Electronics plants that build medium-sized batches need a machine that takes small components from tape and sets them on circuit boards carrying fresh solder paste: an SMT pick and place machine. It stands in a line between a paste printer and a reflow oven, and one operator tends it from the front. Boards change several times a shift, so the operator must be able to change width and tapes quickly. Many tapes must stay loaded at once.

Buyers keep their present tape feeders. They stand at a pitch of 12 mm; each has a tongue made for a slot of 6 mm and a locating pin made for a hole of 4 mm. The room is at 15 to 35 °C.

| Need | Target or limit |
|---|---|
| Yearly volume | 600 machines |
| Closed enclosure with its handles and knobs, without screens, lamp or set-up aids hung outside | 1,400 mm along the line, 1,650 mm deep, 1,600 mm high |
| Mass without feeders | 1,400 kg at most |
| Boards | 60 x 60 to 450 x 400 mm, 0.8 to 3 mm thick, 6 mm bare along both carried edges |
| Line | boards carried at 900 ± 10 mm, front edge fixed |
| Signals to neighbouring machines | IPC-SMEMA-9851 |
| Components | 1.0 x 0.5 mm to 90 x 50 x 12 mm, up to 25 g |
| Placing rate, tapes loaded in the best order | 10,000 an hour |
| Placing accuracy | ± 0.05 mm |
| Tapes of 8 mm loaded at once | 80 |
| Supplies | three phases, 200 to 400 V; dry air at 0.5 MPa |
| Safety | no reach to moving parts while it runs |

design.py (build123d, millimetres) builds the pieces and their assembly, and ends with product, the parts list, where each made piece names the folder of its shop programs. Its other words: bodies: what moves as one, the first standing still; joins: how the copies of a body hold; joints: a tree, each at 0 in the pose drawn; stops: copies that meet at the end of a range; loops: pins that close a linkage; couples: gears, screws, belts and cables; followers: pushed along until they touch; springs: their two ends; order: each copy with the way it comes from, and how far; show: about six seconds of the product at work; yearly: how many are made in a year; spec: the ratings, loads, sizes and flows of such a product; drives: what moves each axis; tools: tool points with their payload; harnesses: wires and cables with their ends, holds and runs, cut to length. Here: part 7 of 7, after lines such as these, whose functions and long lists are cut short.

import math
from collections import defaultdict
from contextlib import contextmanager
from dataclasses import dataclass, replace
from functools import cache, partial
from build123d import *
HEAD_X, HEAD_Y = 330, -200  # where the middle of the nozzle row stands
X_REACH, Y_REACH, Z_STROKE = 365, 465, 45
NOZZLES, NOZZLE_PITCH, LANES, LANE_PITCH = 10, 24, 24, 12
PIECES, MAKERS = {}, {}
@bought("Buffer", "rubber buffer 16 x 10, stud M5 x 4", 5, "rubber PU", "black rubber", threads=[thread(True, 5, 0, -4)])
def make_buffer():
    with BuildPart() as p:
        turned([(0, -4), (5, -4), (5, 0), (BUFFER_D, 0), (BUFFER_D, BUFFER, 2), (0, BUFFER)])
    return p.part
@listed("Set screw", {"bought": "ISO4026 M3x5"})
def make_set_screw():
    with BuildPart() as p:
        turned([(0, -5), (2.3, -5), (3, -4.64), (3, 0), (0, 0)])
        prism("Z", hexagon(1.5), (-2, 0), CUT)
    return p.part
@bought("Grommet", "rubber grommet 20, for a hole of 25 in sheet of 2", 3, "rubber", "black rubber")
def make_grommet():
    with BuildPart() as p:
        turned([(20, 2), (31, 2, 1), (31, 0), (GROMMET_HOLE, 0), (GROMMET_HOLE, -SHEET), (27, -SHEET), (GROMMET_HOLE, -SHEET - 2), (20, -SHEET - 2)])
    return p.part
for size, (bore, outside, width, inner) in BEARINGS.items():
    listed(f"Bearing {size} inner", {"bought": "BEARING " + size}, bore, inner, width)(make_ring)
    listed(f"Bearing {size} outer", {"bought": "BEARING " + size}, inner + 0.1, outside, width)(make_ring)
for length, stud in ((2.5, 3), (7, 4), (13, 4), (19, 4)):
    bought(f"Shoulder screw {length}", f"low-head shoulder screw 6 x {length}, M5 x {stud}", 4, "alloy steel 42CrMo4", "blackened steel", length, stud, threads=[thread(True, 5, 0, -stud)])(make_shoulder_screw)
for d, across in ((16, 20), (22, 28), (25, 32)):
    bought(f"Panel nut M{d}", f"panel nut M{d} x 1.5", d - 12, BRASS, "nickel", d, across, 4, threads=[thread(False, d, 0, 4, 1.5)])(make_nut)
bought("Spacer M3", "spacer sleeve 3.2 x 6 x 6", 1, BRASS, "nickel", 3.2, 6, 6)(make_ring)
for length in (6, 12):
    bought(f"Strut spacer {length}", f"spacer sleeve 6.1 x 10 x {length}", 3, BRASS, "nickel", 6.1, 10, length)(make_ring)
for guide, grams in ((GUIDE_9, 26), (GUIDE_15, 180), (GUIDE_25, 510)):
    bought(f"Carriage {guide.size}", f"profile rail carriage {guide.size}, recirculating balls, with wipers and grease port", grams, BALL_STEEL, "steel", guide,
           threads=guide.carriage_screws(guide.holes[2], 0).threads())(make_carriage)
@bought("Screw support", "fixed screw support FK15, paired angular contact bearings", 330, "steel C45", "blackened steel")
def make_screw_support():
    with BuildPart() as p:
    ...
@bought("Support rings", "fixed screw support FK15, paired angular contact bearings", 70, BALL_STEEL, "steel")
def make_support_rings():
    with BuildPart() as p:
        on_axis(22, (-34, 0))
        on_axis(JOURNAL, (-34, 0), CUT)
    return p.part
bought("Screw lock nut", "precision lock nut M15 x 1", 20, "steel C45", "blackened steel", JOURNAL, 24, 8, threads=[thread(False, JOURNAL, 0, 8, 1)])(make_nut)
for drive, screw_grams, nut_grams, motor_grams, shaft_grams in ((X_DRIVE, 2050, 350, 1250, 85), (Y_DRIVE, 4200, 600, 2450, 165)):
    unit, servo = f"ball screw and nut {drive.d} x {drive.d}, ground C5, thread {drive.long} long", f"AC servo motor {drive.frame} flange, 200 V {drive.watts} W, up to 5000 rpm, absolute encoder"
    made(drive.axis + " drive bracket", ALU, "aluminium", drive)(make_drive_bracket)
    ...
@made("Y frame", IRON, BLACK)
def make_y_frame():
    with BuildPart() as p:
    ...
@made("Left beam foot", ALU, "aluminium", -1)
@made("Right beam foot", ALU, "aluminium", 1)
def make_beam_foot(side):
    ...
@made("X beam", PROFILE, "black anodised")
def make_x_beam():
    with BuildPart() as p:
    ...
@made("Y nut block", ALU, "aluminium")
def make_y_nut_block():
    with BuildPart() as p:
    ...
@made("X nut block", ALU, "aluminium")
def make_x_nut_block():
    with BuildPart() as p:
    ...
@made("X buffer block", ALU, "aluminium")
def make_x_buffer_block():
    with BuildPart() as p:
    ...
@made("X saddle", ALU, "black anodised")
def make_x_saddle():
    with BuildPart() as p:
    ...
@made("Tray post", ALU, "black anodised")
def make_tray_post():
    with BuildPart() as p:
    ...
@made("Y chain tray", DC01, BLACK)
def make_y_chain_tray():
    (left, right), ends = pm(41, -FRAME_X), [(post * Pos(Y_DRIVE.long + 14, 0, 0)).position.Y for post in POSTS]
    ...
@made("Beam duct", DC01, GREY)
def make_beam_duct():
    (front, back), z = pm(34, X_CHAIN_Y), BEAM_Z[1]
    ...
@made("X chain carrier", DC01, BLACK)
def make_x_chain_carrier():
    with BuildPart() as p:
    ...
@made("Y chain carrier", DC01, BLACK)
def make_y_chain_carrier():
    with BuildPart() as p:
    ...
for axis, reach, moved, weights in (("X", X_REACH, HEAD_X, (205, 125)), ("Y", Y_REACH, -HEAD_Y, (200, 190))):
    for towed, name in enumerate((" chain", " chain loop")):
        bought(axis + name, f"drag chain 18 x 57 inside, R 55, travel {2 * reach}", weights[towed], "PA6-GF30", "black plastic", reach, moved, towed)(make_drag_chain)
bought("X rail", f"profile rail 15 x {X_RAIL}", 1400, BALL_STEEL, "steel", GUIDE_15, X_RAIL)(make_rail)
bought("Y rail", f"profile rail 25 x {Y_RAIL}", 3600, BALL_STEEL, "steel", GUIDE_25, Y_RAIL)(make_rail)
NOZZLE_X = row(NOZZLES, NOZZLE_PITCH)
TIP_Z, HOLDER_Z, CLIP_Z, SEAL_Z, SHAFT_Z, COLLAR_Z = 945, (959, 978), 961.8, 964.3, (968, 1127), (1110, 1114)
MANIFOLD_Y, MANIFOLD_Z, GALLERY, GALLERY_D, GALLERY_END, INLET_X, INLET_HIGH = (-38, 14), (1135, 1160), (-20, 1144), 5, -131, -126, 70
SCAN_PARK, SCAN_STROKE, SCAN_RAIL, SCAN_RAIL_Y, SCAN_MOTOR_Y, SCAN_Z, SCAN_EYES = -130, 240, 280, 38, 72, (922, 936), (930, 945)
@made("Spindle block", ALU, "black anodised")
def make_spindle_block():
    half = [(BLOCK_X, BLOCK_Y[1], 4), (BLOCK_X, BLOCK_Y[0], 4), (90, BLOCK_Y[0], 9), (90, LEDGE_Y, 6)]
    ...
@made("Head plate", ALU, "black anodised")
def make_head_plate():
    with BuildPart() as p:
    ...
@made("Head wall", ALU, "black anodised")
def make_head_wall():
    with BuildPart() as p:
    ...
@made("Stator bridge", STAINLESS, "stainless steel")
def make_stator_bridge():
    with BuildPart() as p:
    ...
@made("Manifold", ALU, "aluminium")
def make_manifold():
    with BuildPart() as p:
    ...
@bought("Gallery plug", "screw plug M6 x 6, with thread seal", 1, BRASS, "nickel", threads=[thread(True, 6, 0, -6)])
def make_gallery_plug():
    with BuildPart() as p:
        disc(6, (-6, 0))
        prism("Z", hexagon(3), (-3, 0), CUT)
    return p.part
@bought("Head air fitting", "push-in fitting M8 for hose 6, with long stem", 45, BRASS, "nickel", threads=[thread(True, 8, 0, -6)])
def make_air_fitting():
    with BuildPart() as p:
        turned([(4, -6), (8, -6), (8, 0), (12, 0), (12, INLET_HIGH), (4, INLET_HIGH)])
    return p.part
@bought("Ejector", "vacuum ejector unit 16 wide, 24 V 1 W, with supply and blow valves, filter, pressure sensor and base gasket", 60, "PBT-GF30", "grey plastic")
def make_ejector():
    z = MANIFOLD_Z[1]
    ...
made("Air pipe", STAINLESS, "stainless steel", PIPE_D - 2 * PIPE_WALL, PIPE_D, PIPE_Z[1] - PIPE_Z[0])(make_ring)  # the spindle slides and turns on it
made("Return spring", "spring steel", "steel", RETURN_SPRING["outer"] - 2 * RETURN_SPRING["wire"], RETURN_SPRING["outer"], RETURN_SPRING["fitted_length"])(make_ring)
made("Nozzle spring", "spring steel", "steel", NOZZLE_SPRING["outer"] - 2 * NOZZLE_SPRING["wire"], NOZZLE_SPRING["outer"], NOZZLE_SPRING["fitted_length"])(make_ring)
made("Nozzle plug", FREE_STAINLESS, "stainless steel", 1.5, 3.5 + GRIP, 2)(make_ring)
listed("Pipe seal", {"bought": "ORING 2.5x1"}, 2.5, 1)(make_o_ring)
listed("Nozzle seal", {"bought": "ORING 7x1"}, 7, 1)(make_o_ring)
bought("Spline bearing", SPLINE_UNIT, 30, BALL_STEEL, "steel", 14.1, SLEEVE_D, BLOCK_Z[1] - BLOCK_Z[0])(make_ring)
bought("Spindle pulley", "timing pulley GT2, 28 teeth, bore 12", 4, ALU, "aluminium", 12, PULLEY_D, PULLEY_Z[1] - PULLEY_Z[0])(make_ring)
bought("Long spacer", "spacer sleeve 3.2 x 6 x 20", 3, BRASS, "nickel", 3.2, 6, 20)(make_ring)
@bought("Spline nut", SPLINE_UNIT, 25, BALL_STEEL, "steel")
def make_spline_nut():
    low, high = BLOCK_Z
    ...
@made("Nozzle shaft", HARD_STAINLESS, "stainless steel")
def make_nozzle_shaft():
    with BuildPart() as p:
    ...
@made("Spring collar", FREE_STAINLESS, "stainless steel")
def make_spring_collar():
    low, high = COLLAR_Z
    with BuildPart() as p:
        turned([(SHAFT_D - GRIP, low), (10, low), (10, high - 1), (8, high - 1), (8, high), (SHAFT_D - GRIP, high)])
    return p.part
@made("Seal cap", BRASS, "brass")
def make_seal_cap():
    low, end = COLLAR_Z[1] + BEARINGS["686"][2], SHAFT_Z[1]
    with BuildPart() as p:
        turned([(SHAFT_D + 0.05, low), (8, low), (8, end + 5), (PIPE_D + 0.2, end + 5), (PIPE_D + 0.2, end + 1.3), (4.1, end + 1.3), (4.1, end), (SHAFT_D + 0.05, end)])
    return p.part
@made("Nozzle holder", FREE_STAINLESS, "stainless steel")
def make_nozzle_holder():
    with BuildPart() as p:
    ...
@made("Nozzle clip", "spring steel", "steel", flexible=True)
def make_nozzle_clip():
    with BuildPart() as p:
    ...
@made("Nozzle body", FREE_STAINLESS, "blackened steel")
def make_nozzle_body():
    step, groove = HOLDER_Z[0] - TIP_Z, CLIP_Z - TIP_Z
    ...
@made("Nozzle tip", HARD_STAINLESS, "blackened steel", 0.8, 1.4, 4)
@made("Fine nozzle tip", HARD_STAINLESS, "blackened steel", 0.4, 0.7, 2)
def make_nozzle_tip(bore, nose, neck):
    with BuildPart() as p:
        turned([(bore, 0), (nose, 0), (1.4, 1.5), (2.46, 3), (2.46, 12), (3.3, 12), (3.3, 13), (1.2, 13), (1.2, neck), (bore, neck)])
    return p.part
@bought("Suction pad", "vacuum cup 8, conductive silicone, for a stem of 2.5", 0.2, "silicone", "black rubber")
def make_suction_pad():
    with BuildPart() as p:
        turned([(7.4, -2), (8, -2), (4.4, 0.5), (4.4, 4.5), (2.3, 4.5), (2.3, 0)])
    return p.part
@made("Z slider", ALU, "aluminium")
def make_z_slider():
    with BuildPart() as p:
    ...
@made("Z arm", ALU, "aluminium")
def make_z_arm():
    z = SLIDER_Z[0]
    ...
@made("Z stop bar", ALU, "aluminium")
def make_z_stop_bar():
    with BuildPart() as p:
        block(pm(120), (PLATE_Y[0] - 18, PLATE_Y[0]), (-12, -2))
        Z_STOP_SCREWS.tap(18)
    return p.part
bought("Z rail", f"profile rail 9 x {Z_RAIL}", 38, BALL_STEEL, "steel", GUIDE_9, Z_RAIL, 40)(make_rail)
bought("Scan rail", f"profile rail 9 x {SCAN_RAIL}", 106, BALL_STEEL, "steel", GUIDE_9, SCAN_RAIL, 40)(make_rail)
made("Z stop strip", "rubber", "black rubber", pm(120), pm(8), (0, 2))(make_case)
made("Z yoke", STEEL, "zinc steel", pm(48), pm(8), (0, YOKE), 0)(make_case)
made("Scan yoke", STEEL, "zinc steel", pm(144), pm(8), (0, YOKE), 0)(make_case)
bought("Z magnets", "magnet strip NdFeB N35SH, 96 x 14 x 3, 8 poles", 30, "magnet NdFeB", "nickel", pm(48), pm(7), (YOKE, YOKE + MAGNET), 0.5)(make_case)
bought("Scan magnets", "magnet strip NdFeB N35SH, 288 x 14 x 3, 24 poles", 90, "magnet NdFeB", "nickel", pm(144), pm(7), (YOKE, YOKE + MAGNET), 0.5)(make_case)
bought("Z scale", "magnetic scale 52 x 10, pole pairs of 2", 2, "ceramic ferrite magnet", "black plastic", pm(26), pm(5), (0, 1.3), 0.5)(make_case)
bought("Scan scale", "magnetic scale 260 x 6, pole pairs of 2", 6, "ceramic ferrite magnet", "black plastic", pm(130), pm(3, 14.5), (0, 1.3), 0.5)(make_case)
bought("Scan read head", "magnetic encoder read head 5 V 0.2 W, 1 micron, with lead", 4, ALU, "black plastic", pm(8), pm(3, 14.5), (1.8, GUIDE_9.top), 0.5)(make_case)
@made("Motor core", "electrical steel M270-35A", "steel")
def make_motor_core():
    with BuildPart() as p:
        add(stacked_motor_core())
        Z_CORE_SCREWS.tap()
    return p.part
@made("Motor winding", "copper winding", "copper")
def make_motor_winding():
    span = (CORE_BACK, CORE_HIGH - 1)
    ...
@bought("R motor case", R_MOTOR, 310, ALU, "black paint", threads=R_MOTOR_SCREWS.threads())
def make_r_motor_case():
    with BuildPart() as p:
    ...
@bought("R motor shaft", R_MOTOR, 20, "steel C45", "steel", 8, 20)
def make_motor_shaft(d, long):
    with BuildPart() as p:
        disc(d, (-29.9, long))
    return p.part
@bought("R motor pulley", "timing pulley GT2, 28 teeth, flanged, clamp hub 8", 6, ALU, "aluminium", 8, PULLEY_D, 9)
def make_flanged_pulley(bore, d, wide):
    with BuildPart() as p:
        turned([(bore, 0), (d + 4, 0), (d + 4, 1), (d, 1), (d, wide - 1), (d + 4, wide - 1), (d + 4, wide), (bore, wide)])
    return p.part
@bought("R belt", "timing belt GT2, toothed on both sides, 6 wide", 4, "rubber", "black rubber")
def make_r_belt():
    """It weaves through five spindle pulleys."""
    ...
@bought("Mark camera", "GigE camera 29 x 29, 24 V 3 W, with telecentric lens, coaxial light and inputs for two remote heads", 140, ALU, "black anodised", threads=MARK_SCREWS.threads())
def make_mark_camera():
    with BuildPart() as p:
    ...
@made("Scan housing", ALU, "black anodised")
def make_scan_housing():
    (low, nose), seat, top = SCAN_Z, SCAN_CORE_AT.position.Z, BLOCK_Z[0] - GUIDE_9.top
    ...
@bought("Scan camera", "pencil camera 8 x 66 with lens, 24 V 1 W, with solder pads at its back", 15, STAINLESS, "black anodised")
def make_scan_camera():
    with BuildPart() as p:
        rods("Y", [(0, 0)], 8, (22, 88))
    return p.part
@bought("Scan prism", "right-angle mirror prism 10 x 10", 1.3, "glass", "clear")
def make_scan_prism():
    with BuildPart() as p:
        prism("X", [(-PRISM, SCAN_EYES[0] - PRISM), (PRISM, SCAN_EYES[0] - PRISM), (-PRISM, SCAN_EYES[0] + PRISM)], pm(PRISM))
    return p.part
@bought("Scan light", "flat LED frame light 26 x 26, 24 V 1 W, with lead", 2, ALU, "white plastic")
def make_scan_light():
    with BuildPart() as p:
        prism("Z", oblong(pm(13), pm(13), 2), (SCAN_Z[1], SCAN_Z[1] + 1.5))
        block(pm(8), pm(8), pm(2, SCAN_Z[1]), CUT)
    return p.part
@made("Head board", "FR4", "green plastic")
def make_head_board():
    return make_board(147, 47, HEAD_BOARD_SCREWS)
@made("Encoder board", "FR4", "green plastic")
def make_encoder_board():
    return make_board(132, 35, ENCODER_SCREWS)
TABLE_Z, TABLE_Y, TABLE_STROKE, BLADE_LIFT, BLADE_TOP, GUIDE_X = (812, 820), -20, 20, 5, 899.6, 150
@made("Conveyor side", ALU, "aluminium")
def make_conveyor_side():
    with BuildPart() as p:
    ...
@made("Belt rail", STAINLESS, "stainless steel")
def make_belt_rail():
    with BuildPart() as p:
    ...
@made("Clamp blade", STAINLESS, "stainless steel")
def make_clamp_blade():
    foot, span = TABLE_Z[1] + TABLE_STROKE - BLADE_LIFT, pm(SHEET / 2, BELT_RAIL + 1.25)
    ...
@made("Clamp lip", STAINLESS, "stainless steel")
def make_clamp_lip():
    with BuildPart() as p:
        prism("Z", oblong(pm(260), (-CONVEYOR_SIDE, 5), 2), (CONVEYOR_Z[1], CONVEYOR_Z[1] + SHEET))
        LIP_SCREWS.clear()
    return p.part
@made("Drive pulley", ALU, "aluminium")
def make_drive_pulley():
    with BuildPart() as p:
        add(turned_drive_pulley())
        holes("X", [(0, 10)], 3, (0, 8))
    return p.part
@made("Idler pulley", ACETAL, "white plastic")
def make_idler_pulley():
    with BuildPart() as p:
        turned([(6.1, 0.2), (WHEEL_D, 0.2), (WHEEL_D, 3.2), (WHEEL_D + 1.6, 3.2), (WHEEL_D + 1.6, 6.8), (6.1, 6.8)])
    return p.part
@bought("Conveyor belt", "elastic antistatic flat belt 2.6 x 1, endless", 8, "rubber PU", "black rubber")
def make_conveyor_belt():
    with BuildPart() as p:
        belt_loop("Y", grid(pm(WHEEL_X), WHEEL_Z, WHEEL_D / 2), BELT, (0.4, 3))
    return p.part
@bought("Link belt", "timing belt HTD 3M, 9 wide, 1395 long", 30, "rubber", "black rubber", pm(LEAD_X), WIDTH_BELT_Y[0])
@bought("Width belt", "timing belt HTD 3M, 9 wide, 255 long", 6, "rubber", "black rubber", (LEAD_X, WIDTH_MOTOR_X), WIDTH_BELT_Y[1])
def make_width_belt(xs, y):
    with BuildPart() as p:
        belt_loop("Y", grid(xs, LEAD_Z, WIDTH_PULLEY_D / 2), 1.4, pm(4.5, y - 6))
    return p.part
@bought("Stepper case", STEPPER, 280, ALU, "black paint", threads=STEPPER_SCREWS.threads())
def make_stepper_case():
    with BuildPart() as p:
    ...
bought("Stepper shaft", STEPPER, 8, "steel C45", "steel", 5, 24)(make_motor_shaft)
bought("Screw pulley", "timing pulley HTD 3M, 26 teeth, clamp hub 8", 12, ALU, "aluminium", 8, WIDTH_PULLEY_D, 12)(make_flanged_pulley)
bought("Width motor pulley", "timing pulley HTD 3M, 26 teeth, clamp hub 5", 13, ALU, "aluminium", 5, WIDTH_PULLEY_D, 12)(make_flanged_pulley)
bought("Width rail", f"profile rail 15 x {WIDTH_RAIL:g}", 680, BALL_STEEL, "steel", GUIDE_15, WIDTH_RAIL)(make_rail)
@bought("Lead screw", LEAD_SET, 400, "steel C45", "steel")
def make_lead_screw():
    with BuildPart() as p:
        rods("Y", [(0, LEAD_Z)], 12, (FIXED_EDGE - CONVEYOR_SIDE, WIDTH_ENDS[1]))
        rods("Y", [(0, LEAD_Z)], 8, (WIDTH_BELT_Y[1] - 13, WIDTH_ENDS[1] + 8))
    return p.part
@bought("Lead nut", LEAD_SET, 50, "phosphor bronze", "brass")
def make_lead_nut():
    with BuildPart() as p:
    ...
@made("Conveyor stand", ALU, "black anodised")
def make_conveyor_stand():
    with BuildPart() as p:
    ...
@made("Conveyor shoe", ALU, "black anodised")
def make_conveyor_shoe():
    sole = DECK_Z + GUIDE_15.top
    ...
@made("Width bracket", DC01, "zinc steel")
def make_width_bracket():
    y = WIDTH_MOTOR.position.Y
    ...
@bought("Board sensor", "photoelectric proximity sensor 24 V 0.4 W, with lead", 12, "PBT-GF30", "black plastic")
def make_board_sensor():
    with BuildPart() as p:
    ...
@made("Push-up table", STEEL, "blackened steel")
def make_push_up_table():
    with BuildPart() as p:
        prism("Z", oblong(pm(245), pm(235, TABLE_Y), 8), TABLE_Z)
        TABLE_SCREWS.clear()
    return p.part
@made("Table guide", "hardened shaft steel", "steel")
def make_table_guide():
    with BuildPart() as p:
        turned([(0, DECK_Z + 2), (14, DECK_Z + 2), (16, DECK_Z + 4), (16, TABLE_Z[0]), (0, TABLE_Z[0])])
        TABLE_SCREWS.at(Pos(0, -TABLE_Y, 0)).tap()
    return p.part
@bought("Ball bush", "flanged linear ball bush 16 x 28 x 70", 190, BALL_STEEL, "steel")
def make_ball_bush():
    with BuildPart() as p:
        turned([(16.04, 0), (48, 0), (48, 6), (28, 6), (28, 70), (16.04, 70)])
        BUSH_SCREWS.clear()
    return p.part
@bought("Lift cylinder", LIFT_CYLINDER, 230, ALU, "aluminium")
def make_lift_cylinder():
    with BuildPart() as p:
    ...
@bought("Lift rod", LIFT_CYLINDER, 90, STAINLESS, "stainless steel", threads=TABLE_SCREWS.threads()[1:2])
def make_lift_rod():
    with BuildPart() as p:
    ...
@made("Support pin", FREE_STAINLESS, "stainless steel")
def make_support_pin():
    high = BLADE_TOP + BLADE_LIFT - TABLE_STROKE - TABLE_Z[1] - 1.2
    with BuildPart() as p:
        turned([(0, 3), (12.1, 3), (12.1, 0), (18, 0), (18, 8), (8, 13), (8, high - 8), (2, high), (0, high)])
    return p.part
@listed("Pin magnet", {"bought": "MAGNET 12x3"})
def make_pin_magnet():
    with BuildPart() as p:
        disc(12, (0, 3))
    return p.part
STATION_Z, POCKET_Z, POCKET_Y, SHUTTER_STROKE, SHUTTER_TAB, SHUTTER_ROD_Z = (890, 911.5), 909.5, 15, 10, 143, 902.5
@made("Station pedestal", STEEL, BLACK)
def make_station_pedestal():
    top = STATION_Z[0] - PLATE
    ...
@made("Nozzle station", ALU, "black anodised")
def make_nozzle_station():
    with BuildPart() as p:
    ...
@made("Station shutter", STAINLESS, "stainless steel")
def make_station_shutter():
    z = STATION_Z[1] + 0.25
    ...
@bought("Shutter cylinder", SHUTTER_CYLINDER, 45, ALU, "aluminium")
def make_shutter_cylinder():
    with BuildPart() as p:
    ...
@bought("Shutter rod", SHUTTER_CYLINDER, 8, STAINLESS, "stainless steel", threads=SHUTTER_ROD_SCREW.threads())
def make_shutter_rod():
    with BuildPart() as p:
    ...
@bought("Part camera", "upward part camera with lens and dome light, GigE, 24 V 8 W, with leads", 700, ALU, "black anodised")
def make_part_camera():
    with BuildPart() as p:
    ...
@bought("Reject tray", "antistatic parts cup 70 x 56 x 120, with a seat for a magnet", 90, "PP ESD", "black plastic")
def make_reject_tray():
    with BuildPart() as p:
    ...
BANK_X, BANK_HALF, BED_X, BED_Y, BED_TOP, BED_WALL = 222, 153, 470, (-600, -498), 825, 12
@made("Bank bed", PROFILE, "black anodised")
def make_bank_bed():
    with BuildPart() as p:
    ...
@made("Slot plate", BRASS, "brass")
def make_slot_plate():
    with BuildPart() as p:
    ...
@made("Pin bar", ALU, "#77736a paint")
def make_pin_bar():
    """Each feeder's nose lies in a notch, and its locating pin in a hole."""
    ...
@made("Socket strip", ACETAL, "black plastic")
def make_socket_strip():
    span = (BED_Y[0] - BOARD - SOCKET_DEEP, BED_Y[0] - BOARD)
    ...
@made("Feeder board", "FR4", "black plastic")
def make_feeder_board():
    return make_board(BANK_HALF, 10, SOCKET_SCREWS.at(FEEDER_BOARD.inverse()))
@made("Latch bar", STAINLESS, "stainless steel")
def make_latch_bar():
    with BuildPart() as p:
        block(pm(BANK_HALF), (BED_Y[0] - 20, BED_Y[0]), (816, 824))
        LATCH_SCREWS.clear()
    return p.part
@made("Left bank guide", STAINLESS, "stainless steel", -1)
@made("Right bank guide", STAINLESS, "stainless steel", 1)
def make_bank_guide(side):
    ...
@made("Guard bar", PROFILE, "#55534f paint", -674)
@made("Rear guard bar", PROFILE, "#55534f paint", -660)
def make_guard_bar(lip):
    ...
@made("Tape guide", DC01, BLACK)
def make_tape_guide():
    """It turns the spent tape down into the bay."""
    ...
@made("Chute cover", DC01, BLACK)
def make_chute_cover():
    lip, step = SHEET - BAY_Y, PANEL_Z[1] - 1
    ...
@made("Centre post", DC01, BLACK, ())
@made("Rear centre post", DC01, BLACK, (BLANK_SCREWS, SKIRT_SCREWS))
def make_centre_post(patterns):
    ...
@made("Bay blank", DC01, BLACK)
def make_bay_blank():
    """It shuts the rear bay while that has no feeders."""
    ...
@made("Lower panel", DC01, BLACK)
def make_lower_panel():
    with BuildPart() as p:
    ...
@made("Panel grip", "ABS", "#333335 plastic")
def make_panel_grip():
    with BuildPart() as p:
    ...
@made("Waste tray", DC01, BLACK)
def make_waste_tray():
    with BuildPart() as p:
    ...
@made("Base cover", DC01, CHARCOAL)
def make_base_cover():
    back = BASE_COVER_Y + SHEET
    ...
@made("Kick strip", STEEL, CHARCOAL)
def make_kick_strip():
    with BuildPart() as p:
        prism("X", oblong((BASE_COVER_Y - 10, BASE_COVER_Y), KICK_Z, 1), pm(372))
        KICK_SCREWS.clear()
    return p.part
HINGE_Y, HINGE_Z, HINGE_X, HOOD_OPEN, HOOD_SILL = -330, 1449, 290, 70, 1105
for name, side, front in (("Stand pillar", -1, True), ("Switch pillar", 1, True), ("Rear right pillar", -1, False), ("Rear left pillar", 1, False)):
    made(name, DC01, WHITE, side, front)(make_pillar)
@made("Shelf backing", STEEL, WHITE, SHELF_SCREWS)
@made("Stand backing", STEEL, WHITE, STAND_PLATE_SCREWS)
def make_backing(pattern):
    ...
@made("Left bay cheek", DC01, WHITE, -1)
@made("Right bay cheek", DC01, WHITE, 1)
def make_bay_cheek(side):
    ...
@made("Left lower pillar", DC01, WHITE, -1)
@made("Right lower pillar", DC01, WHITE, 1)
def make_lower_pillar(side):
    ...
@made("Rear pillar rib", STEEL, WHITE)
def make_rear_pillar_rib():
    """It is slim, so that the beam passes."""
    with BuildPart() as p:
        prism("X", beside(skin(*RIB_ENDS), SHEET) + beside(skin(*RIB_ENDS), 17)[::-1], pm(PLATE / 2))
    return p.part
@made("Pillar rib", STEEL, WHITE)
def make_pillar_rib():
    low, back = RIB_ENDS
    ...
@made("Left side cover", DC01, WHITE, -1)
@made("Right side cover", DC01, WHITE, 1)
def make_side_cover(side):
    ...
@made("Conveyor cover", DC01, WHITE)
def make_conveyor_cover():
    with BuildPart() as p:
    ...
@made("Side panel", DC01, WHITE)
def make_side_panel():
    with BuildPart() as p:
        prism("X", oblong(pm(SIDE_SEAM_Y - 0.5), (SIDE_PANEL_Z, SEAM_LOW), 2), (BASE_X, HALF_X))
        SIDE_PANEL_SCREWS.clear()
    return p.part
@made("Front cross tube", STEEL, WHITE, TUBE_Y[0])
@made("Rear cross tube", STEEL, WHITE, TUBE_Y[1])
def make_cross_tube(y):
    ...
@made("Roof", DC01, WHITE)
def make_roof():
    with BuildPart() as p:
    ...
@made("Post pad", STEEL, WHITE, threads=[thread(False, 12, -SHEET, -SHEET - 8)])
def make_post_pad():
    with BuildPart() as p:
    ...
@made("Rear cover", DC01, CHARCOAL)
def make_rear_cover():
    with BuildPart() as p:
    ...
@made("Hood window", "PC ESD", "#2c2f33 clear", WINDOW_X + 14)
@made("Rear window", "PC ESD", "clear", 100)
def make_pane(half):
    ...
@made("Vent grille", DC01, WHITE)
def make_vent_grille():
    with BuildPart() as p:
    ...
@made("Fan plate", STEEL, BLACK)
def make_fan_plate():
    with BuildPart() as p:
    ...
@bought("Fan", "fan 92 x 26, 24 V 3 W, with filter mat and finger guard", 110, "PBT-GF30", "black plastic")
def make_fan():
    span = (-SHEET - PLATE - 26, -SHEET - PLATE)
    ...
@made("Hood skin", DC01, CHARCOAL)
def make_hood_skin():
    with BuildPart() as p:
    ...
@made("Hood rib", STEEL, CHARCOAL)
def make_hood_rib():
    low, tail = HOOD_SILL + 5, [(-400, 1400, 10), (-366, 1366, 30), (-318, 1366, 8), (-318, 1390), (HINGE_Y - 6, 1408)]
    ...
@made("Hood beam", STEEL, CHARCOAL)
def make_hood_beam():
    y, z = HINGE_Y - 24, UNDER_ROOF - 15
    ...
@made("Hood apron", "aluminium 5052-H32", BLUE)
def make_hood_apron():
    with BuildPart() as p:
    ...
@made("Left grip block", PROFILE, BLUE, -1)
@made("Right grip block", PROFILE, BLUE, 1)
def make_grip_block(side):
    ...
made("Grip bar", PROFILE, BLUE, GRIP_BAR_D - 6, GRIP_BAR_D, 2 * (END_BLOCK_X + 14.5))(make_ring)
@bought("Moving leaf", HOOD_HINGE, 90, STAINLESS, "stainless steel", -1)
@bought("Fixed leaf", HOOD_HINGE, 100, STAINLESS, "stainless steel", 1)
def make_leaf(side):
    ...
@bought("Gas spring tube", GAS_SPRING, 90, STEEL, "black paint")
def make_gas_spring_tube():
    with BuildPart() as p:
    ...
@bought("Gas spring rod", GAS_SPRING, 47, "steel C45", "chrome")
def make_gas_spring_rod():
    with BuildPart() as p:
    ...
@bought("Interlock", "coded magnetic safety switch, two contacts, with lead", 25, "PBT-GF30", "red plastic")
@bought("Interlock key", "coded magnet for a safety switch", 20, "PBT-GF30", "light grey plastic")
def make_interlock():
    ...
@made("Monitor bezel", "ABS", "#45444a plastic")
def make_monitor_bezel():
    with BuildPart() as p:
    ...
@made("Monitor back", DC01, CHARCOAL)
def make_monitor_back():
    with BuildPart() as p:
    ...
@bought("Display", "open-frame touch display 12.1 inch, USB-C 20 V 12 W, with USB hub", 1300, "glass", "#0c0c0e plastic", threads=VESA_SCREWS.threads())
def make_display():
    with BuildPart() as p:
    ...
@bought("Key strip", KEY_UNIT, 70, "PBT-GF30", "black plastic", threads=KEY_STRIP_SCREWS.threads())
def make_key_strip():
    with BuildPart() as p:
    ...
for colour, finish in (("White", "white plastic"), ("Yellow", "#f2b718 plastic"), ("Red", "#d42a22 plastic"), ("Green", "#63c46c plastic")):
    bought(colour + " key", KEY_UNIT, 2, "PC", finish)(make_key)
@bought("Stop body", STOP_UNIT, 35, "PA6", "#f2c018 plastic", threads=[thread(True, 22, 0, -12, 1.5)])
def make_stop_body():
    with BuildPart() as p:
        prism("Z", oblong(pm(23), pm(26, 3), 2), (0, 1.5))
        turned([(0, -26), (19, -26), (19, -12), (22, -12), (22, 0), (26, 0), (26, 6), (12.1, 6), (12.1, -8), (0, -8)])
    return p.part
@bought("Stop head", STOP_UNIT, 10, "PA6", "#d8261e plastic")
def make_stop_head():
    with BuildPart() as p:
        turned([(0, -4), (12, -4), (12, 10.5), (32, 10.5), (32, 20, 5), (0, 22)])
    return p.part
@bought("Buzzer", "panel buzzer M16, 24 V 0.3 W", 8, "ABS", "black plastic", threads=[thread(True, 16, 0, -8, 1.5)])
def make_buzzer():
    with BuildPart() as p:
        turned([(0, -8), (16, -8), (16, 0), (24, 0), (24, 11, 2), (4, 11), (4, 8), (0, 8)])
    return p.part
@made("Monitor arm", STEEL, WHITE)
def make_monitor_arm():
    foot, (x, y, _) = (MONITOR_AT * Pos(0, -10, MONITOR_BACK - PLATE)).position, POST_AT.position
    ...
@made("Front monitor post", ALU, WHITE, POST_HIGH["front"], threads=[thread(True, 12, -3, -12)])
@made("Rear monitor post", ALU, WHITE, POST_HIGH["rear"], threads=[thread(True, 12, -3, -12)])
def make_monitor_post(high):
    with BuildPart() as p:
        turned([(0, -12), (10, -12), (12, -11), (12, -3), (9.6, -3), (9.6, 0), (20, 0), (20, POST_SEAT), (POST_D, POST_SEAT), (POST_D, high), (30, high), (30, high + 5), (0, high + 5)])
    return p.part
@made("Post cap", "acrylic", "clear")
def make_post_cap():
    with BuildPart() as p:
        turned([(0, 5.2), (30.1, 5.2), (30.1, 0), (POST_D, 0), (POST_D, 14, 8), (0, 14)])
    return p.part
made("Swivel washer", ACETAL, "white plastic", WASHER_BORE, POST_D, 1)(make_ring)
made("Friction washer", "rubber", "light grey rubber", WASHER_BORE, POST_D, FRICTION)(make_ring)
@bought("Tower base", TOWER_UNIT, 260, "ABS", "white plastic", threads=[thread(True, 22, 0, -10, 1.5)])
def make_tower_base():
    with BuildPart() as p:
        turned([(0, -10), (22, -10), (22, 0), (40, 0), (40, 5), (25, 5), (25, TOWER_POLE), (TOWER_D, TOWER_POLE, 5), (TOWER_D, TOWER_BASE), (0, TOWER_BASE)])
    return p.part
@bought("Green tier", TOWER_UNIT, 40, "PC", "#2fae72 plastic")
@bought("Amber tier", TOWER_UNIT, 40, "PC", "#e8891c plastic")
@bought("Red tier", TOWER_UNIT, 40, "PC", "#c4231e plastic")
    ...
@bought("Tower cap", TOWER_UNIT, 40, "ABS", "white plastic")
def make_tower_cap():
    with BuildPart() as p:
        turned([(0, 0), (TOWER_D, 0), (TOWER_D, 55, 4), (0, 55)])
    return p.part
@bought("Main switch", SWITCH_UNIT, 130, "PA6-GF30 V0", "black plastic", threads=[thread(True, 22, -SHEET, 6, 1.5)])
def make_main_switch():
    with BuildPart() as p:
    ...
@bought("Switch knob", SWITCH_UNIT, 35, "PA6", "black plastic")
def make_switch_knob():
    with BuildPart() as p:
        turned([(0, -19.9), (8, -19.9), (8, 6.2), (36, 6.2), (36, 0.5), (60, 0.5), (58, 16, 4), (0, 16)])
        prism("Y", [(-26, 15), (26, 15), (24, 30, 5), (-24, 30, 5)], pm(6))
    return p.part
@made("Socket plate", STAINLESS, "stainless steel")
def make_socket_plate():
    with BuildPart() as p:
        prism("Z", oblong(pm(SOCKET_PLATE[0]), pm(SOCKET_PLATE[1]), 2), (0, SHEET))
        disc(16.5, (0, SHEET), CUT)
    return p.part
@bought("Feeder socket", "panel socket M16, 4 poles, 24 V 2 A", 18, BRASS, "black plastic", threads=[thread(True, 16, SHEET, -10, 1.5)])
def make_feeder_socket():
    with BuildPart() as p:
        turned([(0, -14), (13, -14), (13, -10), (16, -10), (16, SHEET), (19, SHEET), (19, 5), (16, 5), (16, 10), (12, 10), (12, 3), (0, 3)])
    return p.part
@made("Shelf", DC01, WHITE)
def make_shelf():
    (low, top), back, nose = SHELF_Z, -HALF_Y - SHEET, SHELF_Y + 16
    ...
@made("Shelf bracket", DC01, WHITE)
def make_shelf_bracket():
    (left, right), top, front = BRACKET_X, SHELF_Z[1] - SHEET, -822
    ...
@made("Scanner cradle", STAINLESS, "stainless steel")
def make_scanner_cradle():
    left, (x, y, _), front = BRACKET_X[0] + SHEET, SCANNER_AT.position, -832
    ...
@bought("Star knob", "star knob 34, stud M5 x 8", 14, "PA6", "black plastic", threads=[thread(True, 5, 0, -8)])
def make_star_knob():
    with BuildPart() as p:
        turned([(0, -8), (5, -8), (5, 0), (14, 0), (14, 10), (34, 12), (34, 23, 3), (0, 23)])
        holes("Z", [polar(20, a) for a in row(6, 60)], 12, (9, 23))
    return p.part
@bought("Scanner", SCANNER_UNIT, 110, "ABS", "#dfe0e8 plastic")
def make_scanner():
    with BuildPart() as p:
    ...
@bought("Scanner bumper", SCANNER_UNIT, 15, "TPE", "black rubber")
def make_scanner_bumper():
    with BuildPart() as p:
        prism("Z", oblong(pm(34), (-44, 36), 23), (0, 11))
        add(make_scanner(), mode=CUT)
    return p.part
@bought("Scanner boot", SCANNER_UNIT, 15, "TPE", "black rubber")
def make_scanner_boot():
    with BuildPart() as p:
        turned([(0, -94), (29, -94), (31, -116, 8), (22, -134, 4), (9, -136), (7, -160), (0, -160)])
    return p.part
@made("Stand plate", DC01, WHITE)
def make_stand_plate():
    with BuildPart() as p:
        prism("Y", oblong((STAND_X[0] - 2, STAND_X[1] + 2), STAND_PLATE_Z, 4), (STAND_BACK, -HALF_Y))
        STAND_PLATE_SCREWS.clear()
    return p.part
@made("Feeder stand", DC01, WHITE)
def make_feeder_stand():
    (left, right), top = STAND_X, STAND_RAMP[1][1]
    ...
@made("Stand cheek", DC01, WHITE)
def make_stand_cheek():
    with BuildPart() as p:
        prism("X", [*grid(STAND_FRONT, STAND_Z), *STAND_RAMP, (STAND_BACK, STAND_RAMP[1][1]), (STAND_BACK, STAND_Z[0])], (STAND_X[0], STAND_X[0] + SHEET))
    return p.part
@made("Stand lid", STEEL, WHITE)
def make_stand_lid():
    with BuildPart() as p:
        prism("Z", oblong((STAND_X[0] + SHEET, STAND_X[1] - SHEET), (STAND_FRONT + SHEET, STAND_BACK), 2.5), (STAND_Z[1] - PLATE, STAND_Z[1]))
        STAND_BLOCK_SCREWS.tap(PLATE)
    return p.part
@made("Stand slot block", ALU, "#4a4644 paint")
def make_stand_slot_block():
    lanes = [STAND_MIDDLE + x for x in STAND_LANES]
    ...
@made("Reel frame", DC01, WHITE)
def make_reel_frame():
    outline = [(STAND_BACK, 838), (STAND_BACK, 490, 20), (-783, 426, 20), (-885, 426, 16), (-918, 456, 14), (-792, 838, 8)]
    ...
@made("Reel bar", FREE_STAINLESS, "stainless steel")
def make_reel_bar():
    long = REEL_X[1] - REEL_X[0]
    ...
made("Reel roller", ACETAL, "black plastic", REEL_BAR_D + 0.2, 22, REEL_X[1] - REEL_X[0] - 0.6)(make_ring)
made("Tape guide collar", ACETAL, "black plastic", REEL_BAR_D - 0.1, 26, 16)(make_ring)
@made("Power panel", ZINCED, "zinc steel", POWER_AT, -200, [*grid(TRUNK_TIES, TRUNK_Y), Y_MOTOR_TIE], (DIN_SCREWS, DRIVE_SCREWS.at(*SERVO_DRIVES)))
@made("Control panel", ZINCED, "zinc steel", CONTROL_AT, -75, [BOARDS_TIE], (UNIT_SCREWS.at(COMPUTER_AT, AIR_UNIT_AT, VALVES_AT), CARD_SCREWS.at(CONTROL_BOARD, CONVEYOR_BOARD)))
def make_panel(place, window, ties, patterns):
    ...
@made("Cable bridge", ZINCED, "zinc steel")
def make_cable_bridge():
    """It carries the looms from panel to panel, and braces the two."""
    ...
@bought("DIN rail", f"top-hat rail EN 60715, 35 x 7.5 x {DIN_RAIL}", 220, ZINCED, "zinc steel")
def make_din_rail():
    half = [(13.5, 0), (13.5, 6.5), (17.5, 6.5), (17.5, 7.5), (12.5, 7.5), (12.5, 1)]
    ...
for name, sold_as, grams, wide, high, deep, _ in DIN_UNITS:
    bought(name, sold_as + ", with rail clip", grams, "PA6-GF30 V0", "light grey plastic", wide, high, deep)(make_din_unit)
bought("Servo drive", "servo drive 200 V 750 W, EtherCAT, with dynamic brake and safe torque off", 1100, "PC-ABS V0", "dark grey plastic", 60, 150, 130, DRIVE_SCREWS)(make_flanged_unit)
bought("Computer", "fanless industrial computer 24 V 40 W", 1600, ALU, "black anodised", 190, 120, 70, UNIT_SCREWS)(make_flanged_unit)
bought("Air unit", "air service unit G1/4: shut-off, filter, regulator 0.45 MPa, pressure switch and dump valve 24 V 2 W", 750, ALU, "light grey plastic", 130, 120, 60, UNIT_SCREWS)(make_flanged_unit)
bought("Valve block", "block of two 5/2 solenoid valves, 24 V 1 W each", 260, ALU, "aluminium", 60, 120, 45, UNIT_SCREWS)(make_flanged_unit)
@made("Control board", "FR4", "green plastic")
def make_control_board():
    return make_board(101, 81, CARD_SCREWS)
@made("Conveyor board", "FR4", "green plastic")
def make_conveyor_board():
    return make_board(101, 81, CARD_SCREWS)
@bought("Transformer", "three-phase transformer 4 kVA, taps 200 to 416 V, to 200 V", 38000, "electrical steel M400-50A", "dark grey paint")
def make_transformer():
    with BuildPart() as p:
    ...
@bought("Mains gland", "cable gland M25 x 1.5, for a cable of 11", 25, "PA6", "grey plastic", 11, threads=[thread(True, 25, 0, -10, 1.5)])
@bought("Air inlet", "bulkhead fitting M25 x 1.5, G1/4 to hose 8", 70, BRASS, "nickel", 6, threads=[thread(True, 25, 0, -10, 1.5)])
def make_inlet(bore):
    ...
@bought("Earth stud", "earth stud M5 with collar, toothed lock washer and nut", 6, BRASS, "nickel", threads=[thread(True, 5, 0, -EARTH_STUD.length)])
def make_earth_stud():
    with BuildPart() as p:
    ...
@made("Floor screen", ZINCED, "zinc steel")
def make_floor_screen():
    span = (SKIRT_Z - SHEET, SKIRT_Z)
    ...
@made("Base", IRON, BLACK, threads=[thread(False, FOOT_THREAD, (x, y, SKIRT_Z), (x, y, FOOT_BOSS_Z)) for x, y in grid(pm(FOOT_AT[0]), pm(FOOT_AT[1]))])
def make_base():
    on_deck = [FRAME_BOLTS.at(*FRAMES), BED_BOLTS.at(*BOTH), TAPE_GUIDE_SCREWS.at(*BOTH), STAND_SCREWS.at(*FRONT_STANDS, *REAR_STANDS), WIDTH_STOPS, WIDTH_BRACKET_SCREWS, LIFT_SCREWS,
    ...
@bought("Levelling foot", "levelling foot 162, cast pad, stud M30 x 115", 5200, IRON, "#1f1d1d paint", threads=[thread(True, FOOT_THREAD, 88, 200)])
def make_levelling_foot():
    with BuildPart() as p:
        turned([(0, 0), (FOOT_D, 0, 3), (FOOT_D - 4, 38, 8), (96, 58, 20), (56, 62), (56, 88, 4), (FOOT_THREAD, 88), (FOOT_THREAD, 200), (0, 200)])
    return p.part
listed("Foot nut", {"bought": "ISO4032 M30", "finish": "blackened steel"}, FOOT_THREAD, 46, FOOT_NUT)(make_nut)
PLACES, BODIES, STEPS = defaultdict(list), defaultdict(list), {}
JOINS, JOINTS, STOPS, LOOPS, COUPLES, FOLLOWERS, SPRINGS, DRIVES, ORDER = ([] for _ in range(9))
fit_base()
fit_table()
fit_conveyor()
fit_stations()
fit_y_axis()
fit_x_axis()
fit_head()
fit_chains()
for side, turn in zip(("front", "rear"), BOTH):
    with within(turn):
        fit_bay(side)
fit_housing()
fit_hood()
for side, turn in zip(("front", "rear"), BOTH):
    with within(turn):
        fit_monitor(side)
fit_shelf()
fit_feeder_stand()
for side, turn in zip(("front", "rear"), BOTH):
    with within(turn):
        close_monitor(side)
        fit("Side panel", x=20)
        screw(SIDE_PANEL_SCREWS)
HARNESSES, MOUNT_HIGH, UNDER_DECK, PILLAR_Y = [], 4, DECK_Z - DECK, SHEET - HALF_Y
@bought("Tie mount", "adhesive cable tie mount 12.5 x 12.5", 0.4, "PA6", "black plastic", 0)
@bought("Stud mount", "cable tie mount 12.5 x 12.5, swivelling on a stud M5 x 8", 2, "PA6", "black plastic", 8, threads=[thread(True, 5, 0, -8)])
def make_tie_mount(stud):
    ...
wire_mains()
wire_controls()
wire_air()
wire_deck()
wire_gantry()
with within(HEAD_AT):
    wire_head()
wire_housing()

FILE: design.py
def copies(name):
    return [place * MAKERS[name]() for place in PLACES[name]]


if __name__ == "__main__":
    assembly = Compound(children=[
        *copies("Base"),  # Base
        *copies("Levelling foot"),  # Levelling foot
        *copies("Foot nut"),  # Foot nut
        *copies("Floor screen"),  # Floor screen
        *copies("Mains gland"),  # Mains gland
        *copies("Panel nut M25"),  # Panel nut M25
        *copies("Button screw M5x10"),  # Button screw M5x10
        *copies("Air inlet"),  # Air inlet
        *copies("Transformer"),  # Transformer
        *copies("Cap screw M8x16"),  # Cap screw M8x16
        *copies("Earth stud"),  # Earth stud
        *copies("Power panel"),  # Power panel
        *copies("Cap screw M6x12"),  # Cap screw M6x12
        *copies("DIN rail"),  # DIN rail
        *copies("Terminals"),  # Terminals
        *copies("Breaker"),  # Breaker
        *copies("Mains filter"),  # Mains filter
        *copies("Contactor"),  # Contactor
        *copies("Safety relay"),  # Safety relay
        *copies("Logic supply"),  # Logic supply
        *copies("Head supply"),  # Head supply
        *copies("Servo drive"),  # Servo drive
        *copies("Button screw M4x6"),  # Button screw M4x6
        *copies("Cap screw M5x8"),  # Cap screw M5x8
        *copies("Control panel"),  # Control panel
        *copies("Computer"),  # Computer
        *copies("Cap screw M4x8"),  # Cap screw M4x8
        *copies("Air unit"),  # Air unit
        *copies("Valve block"),  # Valve block
        *copies("Spacer M3"),  # Spacer M3
        *copies("Control board"),  # Control board
        *copies("Cap screw M3x12"),  # Cap screw M3x12
        *copies("Conveyor board"),  # Conveyor board
        *copies("Cable bridge"),  # Cable bridge
        *copies("Button screw M5x8"),  # Button screw M5x8
        *copies("Lift cylinder"),  # Lift cylinder
        *copies("Lift rod"),  # Lift rod
        *copies("Ball bush"),  # Ball bush
        *copies("Cap screw M5x65"),  # Cap screw M5x65
        *copies("Cap screw M4x12"),  # Cap screw M4x12
        *copies("Table guide"),  # Table guide
        *copies("Push-up table"),  # Push-up table
        *copies("Cap screw M6x16"),  # Cap screw M6x16
        *copies("Support pin"),  # Support pin
        *copies("Pin magnet"),  # Pin magnet
        *copies("Width rail"),  # Width rail
        *copies("Cap screw M4x20"),  # Cap screw M4x20
        *copies("Carriage 15"),  # Carriage 15
        *copies("Conveyor shoe"),  # Conveyor shoe
        *copies("Conveyor stand"),  # Conveyor stand
        *copies("Bearing 608 outer"),  # Bearing 608 outer
        *copies("Bearing 608 inner"),  # Bearing 608 inner
        *copies("Cap screw M6x20"),  # Cap screw M6x20
        *copies("Lead screw"),  # Lead screw
        *copies("Lead nut"),  # Lead nut
        *copies("Screw pulley"),  # Screw pulley
        *copies("Link belt"),  # Link belt
        *copies("Width bracket"),  # Width bracket
        *copies("Cap screw M5x12"),  # Cap screw M5x12
        *copies("Stepper case"),  # Stepper case
        *copies("Stepper shaft"),  # Stepper shaft
        *copies("Cap screw M3x6"),  # Cap screw M3x6
        *copies("Width motor pulley"),  # Width motor pulley
        *copies("Width belt"),  # Width belt
        *copies("Conveyor side"),  # Conveyor side
        *copies("Belt rail"),  # Belt rail
        *copies("Button screw M4x10"),  # Button screw M4x10
        *copies("Cap screw M3x10"),  # Cap screw M3x10
        *copies("Drive pulley"),  # Drive pulley
        *copies("Set screw"),  # Set screw
        *copies("Idler pulley"),  # Idler pulley
        *copies("Shoulder screw 7"),  # Shoulder screw 7
        *copies("Conveyor belt"),  # Conveyor belt
        *copies("Clamp blade"),  # Clamp blade
        *copies("Shoulder screw 2.5"),  # Shoulder screw 2.5
        *copies("Clamp lip"),  # Clamp lip
        *copies("Button screw M3x8"),  # Button screw M3x8
        *copies("Board sensor"),  # Board sensor
        *copies("Cap screw M3x20"),  # Cap screw M3x20
        *copies("Cap screw M5x20"),  # Cap screw M5x20
        *copies("Station pedestal"),  # Station pedestal
        *copies("Nozzle station"),  # Nozzle station
        *copies("Nozzle body"),  # Nozzle body
        *copies("Nozzle tip"),  # Nozzle tip
        *copies("Nozzle spring"),  # Nozzle spring
        *copies("Nozzle plug"),  # Nozzle plug
        *copies("Suction pad"),  # Suction pad
        *copies("Fine nozzle tip"),  # Fine nozzle tip
        *copies("Shutter cylinder"),  # Shutter cylinder
        *copies("Shutter rod"),  # Shutter rod
        *copies("Station shutter"),  # Station shutter
        *copies("Cap screw M3x25"),  # Cap screw M3x25
        *copies("Part camera"),  # Part camera
        *copies("Cap screw M5x16"),  # Cap screw M5x16
        *copies("Reject tray"),  # Reject tray
        *copies("Tape guide"),  # Tape guide
        *copies("Button screw M5x12"),  # Button screw M5x12
        *copies("Y frame"),  # Y frame
        *copies("Cap screw M12x45"),  # Cap screw M12x45
        *copies("Y rail"),  # Y rail
        *copies("Cap screw M6x25"),  # Cap screw M6x25
        *copies("Carriage 25"),  # Carriage 25
        *copies("Left beam foot"),  # Left beam foot
        *copies("Right beam foot"),  # Right beam foot
        *copies("Y nut block"),  # Y nut block
        *copies("Y screw"),  # Y screw
        *copies("Y nut"),  # Y nut
        *copies("Y drive bracket"),  # Y drive bracket
        *copies("Screw support"),  # Screw support
        *copies("Support rings"),  # Support rings
        *copies("Screw lock nut"),  # Screw lock nut
        *copies("Y coupling"),  # Y coupling
        *copies("Y end bracket"),  # Y end bracket
        *copies("Bearing 6002 outer"),  # Bearing 6002 outer
        *copies("Bearing 6002 inner"),  # Bearing 6002 inner
        *copies("Y motor case"),  # Y motor case
        *copies("Y motor shaft"),  # Y motor shaft
        *copies("Buffer"),  # Buffer
        *copies("Cap screw M6x70"),  # Cap screw M6x70
        *copies("Tray post"),  # Tray post
        *copies("X beam"),  # X beam
        *copies("X rail"),  # X rail
        *copies("X nut block"),  # X nut block
        *copies("X screw"),  # X screw
        *copies("X nut"),  # X nut
        *copies("X drive bracket"),  # X drive bracket
        *copies("X coupling"),  # X coupling
        *copies("X end bracket"),  # X end bracket
        *copies("X motor case"),  # X motor case
        *copies("X motor shaft"),  # X motor shaft
        *copies("X buffer block"),  # X buffer block
        *copies("Cap screw M5x35"),  # Cap screw M5x35
        *copies("X saddle"),  # X saddle
        *copies("Cap screw M8x35"),  # Cap screw M8x35
        *copies("Beam duct"),  # Beam duct
        *copies("Button screw M4x8"),  # Button screw M4x8
        *copies("Spindle block"),  # Spindle block
        *copies("Head plate"),  # Head plate
        *copies("Carriage 9"),  # Carriage 9
        *copies("Cap screw M3x8"),  # Cap screw M3x8
        *copies("Spline bearing"),  # Spline bearing
        *copies("Spline nut"),  # Spline nut
        *copies("Spindle pulley"),  # Spindle pulley
        *copies("Nozzle shaft"),  # Nozzle shaft
        *copies("Nozzle holder"),  # Nozzle holder
        *copies("Nozzle seal"),  # Nozzle seal
        *copies("Nozzle clip"),  # Nozzle clip
        *copies("Return spring"),  # Return spring
        *copies("Spring collar"),  # Spring collar
        *copies("Z slider"),  # Z slider
        *copies("Z rail"),  # Z rail
        *copies("Z arm"),  # Z arm
        *copies("Bearing 686 outer"),  # Bearing 686 outer
        *copies("Bearing 686 inner"),  # Bearing 686 inner
        *copies("Z yoke"),  # Z yoke
        *copies("Z magnets"),  # Z magnets
        *copies("Z scale"),  # Z scale
        *copies("Seal cap"),  # Seal cap
        *copies("Pipe seal"),  # Pipe seal
        *copies("Z stop bar"),  # Z stop bar
        *copies("Z stop strip"),  # Z stop strip
        *copies("Cap screw M4x16"),  # Cap screw M4x16
        *copies("R motor case"),  # R motor case
        *copies("R motor shaft"),  # R motor shaft
        *copies("R motor pulley"),  # R motor pulley
        *copies("R belt"),  # R belt
        *copies("Mark camera"),  # Mark camera
        *copies("Head wall"),  # Head wall
        *copies("Stator bridge"),  # Stator bridge
        *copies("Motor core"),  # Motor core
        *copies("Motor winding"),  # Motor winding
        *copies("Manifold"),  # Manifold
        *copies("Gallery plug"),  # Gallery plug
        *copies("Head air fitting"),  # Head air fitting
        *copies("Air pipe"),  # Air pipe
        *copies("Ejector"),  # Ejector
        *copies("Scan rail"),  # Scan rail
        *copies("Scan yoke"),  # Scan yoke
        *copies("Scan magnets"),  # Scan magnets
        *copies("Scan scale"),  # Scan scale
        *copies("Scan housing"),  # Scan housing
        *copies("Scan camera"),  # Scan camera
        *copies("Scan prism"),  # Scan prism
        *copies("Scan light"),  # Scan light
        *copies("Scan read head"),  # Scan read head
        *copies("Long spacer"),  # Long spacer
        *copies("Encoder board"),  # Encoder board
        *copies("Cap screw M3x30"),  # Cap screw M3x30
        *copies("Head board"),  # Head board
        *copies("Y chain tray"),  # Y chain tray
        *copies("Y chain"),  # Y chain
        *copies("Y chain loop"),  # Y chain loop
        *copies("Y chain carrier"),  # Y chain carrier
        *copies("X chain"),  # X chain
        *copies("X chain loop"),  # X chain loop
        *copies("Cap screw M4x10"),  # Cap screw M4x10
        *copies("X chain carrier"),  # X chain carrier
        *copies("Bank bed"),  # Bank bed
        *copies("Cap screw M8x100"),  # Cap screw M8x100
        *copies("Slot plate"),  # Slot plate
        *copies("Pin bar"),  # Pin bar
        *copies("Feeder board"),  # Feeder board
        *copies("Socket strip"),  # Socket strip
        *copies("Latch bar"),  # Latch bar
        *copies("Left bank guide"),  # Left bank guide
        *copies("Right bank guide"),  # Right bank guide
        *copies("Guard bar"),  # Guard bar
        *copies("Base cover"),  # Base cover
        *copies("Kick strip"),  # Kick strip
        *copies("Waste tray"),  # Waste tray
        *copies("Button screw M4x16"),  # Button screw M4x16
        *copies("Left lower pillar"),  # Left lower pillar
        *copies("Right lower pillar"),  # Right lower pillar
        *copies("Chute cover"),  # Chute cover
        *copies("Centre post"),  # Centre post
        *copies("Lower panel"),  # Lower panel
        *copies("Panel grip"),  # Panel grip

        *copies("Rear guard bar"),  # Rear guard bar
        *copies("Rear centre post"),  # Rear centre post
        *copies("Left side cover"),  # Left side cover
        *copies("Front cross tube"),  # Front cross tube
        *copies("Rear cross tube"),  # Rear cross tube
        *copies("Right side cover"),  # Right side cover
        *copies("Stand pillar"),  # Stand pillar
        *copies("Pillar rib"),  # Pillar rib
        *copies("Left bay cheek"),  # Left bay cheek
        *copies("Switch pillar"),  # Switch pillar
        *copies("Right bay cheek"),  # Right bay cheek
        *copies("Post pad"),  # Post pad
        *copies("Rear right pillar"),  # Rear right pillar
        *copies("Rear pillar rib"),  # Rear pillar rib
        *copies("Rear left pillar"),  # Rear left pillar
        *copies("Shelf backing"),  # Shelf backing
        *copies("Stand backing"),  # Stand backing
        *copies("Conveyor cover"),  # Conveyor cover
        *copies("Button screw M6x12"),  # Button screw M6x12
        *copies("Fan plate"),  # Fan plate
        *copies("Fan"),  # Fan
        *copies("Cap screw M4x30"),  # Cap screw M4x30
        *copies("Vent grille"),  # Vent grille
        *copies("Main switch"),  # Main switch
        *copies("Panel nut M22"),  # Panel nut M22
        *copies("Switch knob"),  # Switch knob
        *copies("Socket plate"),  # Socket plate
        *copies("Feeder socket"),  # Feeder socket
        *copies("Panel nut M16"),  # Panel nut M16
        *copies("Interlock"),  # Interlock
        *copies("Roof"),  # Roof
        *copies("Tower base"),  # Tower base
        *copies("Green tier"),  # Green tier
        *copies("Amber tier"),  # Amber tier
        *copies("Red tier"),  # Red tier
        *copies("Tower cap"),  # Tower cap
        *copies("Strut spacer 12"),  # Strut spacer 12
        *copies("Gas spring tube"),  # Gas spring tube
        *copies("Gas spring rod"),  # Gas spring rod
        *copies("Shoulder screw 19"),  # Shoulder screw 19
        *copies("Hood skin"),  # Hood skin
        *copies("Hood beam"),  # Hood beam
        *copies("Hood rib"),  # Hood rib
        *copies("Hood window"),  # Hood window
        *copies("Interlock key"),  # Interlock key
        *copies("Hood apron"),  # Hood apron
        *copies("Grip bar"),  # Grip bar
        *copies("Left grip block"),  # Left grip block
        *copies("Right grip block"),  # Right grip block
        *copies("Fixed leaf"),  # Fixed leaf
        *copies("Moving leaf"),  # Moving leaf
        *copies("Strut spacer 6"),  # Strut spacer 6
        *copies("Shoulder screw 13"),  # Shoulder screw 13
        *copies("Bay blank"),  # Bay blank
        *copies("Rear cover"),  # Rear cover
        *copies("Rear window"),  # Rear window
        *copies("Swivel washer"),  # Swivel washer
        *copies("Grommet"),  # Grommet
        *copies("Monitor back"),  # Monitor back
        *copies("Key strip"),  # Key strip
        *copies("White key"),  # White key
        *copies("Yellow key"),  # Yellow key
        *copies("Red key"),  # Red key
        *copies("Green key"),  # Green key
        *copies("Display"),  # Display
        *copies("Monitor arm"),  # Monitor arm
        *copies("Button screw M4x12"),  # Button screw M4x12
        *copies("Cap screw M5x10"),  # Cap screw M5x10
        *copies("Friction washer"),  # Friction washer
        *copies("Front monitor post"),  # Front monitor post
        *copies("Post cap"),  # Post cap
        *copies("Rear monitor post"),  # Rear monitor post
        *copies("Shelf"),  # Shelf
        *copies("Shelf bracket"),  # Shelf bracket
        *copies("Scanner cradle"),  # Scanner cradle
        *copies("Star knob"),  # Star knob
        *copies("Scanner"),  # Scanner
        *copies("Scanner bumper"),  # Scanner bumper
        *copies("Scanner boot"),  # Scanner boot
        *copies("Stand plate"),  # Stand plate
        *copies("Feeder stand"),  # Feeder stand
        *copies("Stand cheek"),  # Stand cheek
        *copies("Stand lid"),  # Stand lid
        *copies("Reel frame"),  # Reel frame
        *copies("Reel bar"),  # Reel bar
        *copies("Reel roller"),  # Reel roller
        *copies("Tape guide collar"),  # Tape guide collar
        *copies("Stand slot block"),  # Stand slot block
        *copies("Cap screw M4x25"),  # Cap screw M4x25
        *copies("Monitor bezel"),  # Monitor bezel
        *copies("Buzzer"),  # Buzzer
        *copies("Stop body"),  # Stop body
        *copies("Stop head"),  # Stop head
        *copies("Button screw M3x10"),  # Button screw M3x10
        *copies("Side panel"),  # Side panel
        *copies("Stud mount"),  # Stud mount
        *copies("Tie mount"),  # Tie mount
    ])


def nozzles(z):
    return {f"z {k + 1}": z for k in range(NOZZLES)}


PICK = {"x axis": -BANK_X + LANE_PITCH / 2 - HEAD_X, "y axis": -460 - HEAD_Y}
product = {
    "name": "SMT pick and place machine",
    "yearly": 600,
    "pieces": PIECES,
    "bodies": dict(BODIES),
    "joins": JOINS,
    "joints": JOINTS,
    "stops": STOPS,
    "loops": LOOPS,
    "couples": COUPLES,
    "followers": FOLLOWERS,
    "springs": SPRINGS,
    "drives": DRIVES,
    "tools": [{"on": "Nozzle tip-3", "at": [HEAD_X + NOZZLE_X[0], HEAD_Y, TIP_Z], "payload_kg": 0.03},
              {"on": "Push-up table-1", "at": [0, TABLE_Y, TABLE_Z[1]], "payload_kg": 2}],
    "order": ORDER,
    "harnesses": HARNESSES,
    "show": [{"move": {"hood": HOOD_OPEN, "front monitor": 30, "width": -110, "front belt": 720, "rear belt": -720}, "seconds": 1.2},
             {"move": {**PICK, "table": TABLE_STROKE}, "seconds": 0.8},
             {"move": nozzles(-Z_STROKE), "seconds": 0.3},
             {"move": nozzles(0), "seconds": 0.3},
             {"move": {"x axis": -HEAD_X, "y axis": 120, "scan": SCAN_STROKE, "left r": 90, "right r": -90}, "seconds": 0.9},
             {"move": {"scan": 0, "shutter": SHUTTER_STROKE}, "seconds": 0.3},
             {"move": nozzles(-38), "seconds": 0.3},
             {"move": nozzles(0), "seconds": 0.3},
             {"move": {"x axis": 0, "y axis": 450, "table": 0, "shutter": 0, "left r": 0, "right r": 0}, "seconds": 0.7},
             {"move": {"hood": 0, "front monitor": 0, "y axis": 0, "width": 0, "front belt": 1440, "rear belt": -1440}, "seconds": 1.2}],
    "spec": {"grams": 1250000,
             "volts": 400, "watts": 1100, "bar": 4.5,
             "mates": [["Nozzle body-13", "nozzle 7", [HEAD_X + NOZZLE_X[0], HEAD_Y, HOLDER_Z[0]], [0, 0, -1]], ["Nozzle holder-1", "nozzle holder 7"]],
             "flows": [{"of": "air", "bar": 0.8, "bore": 0.8, "in": [HEAD_X + NOZZLE_X[0], HEAD_Y, TIP_Z + 1], "out": [HEAD_X + INLET_X, HEAD_Y + GALLERY[0], MANIFOLD_Z[1] + 14]}]},
}
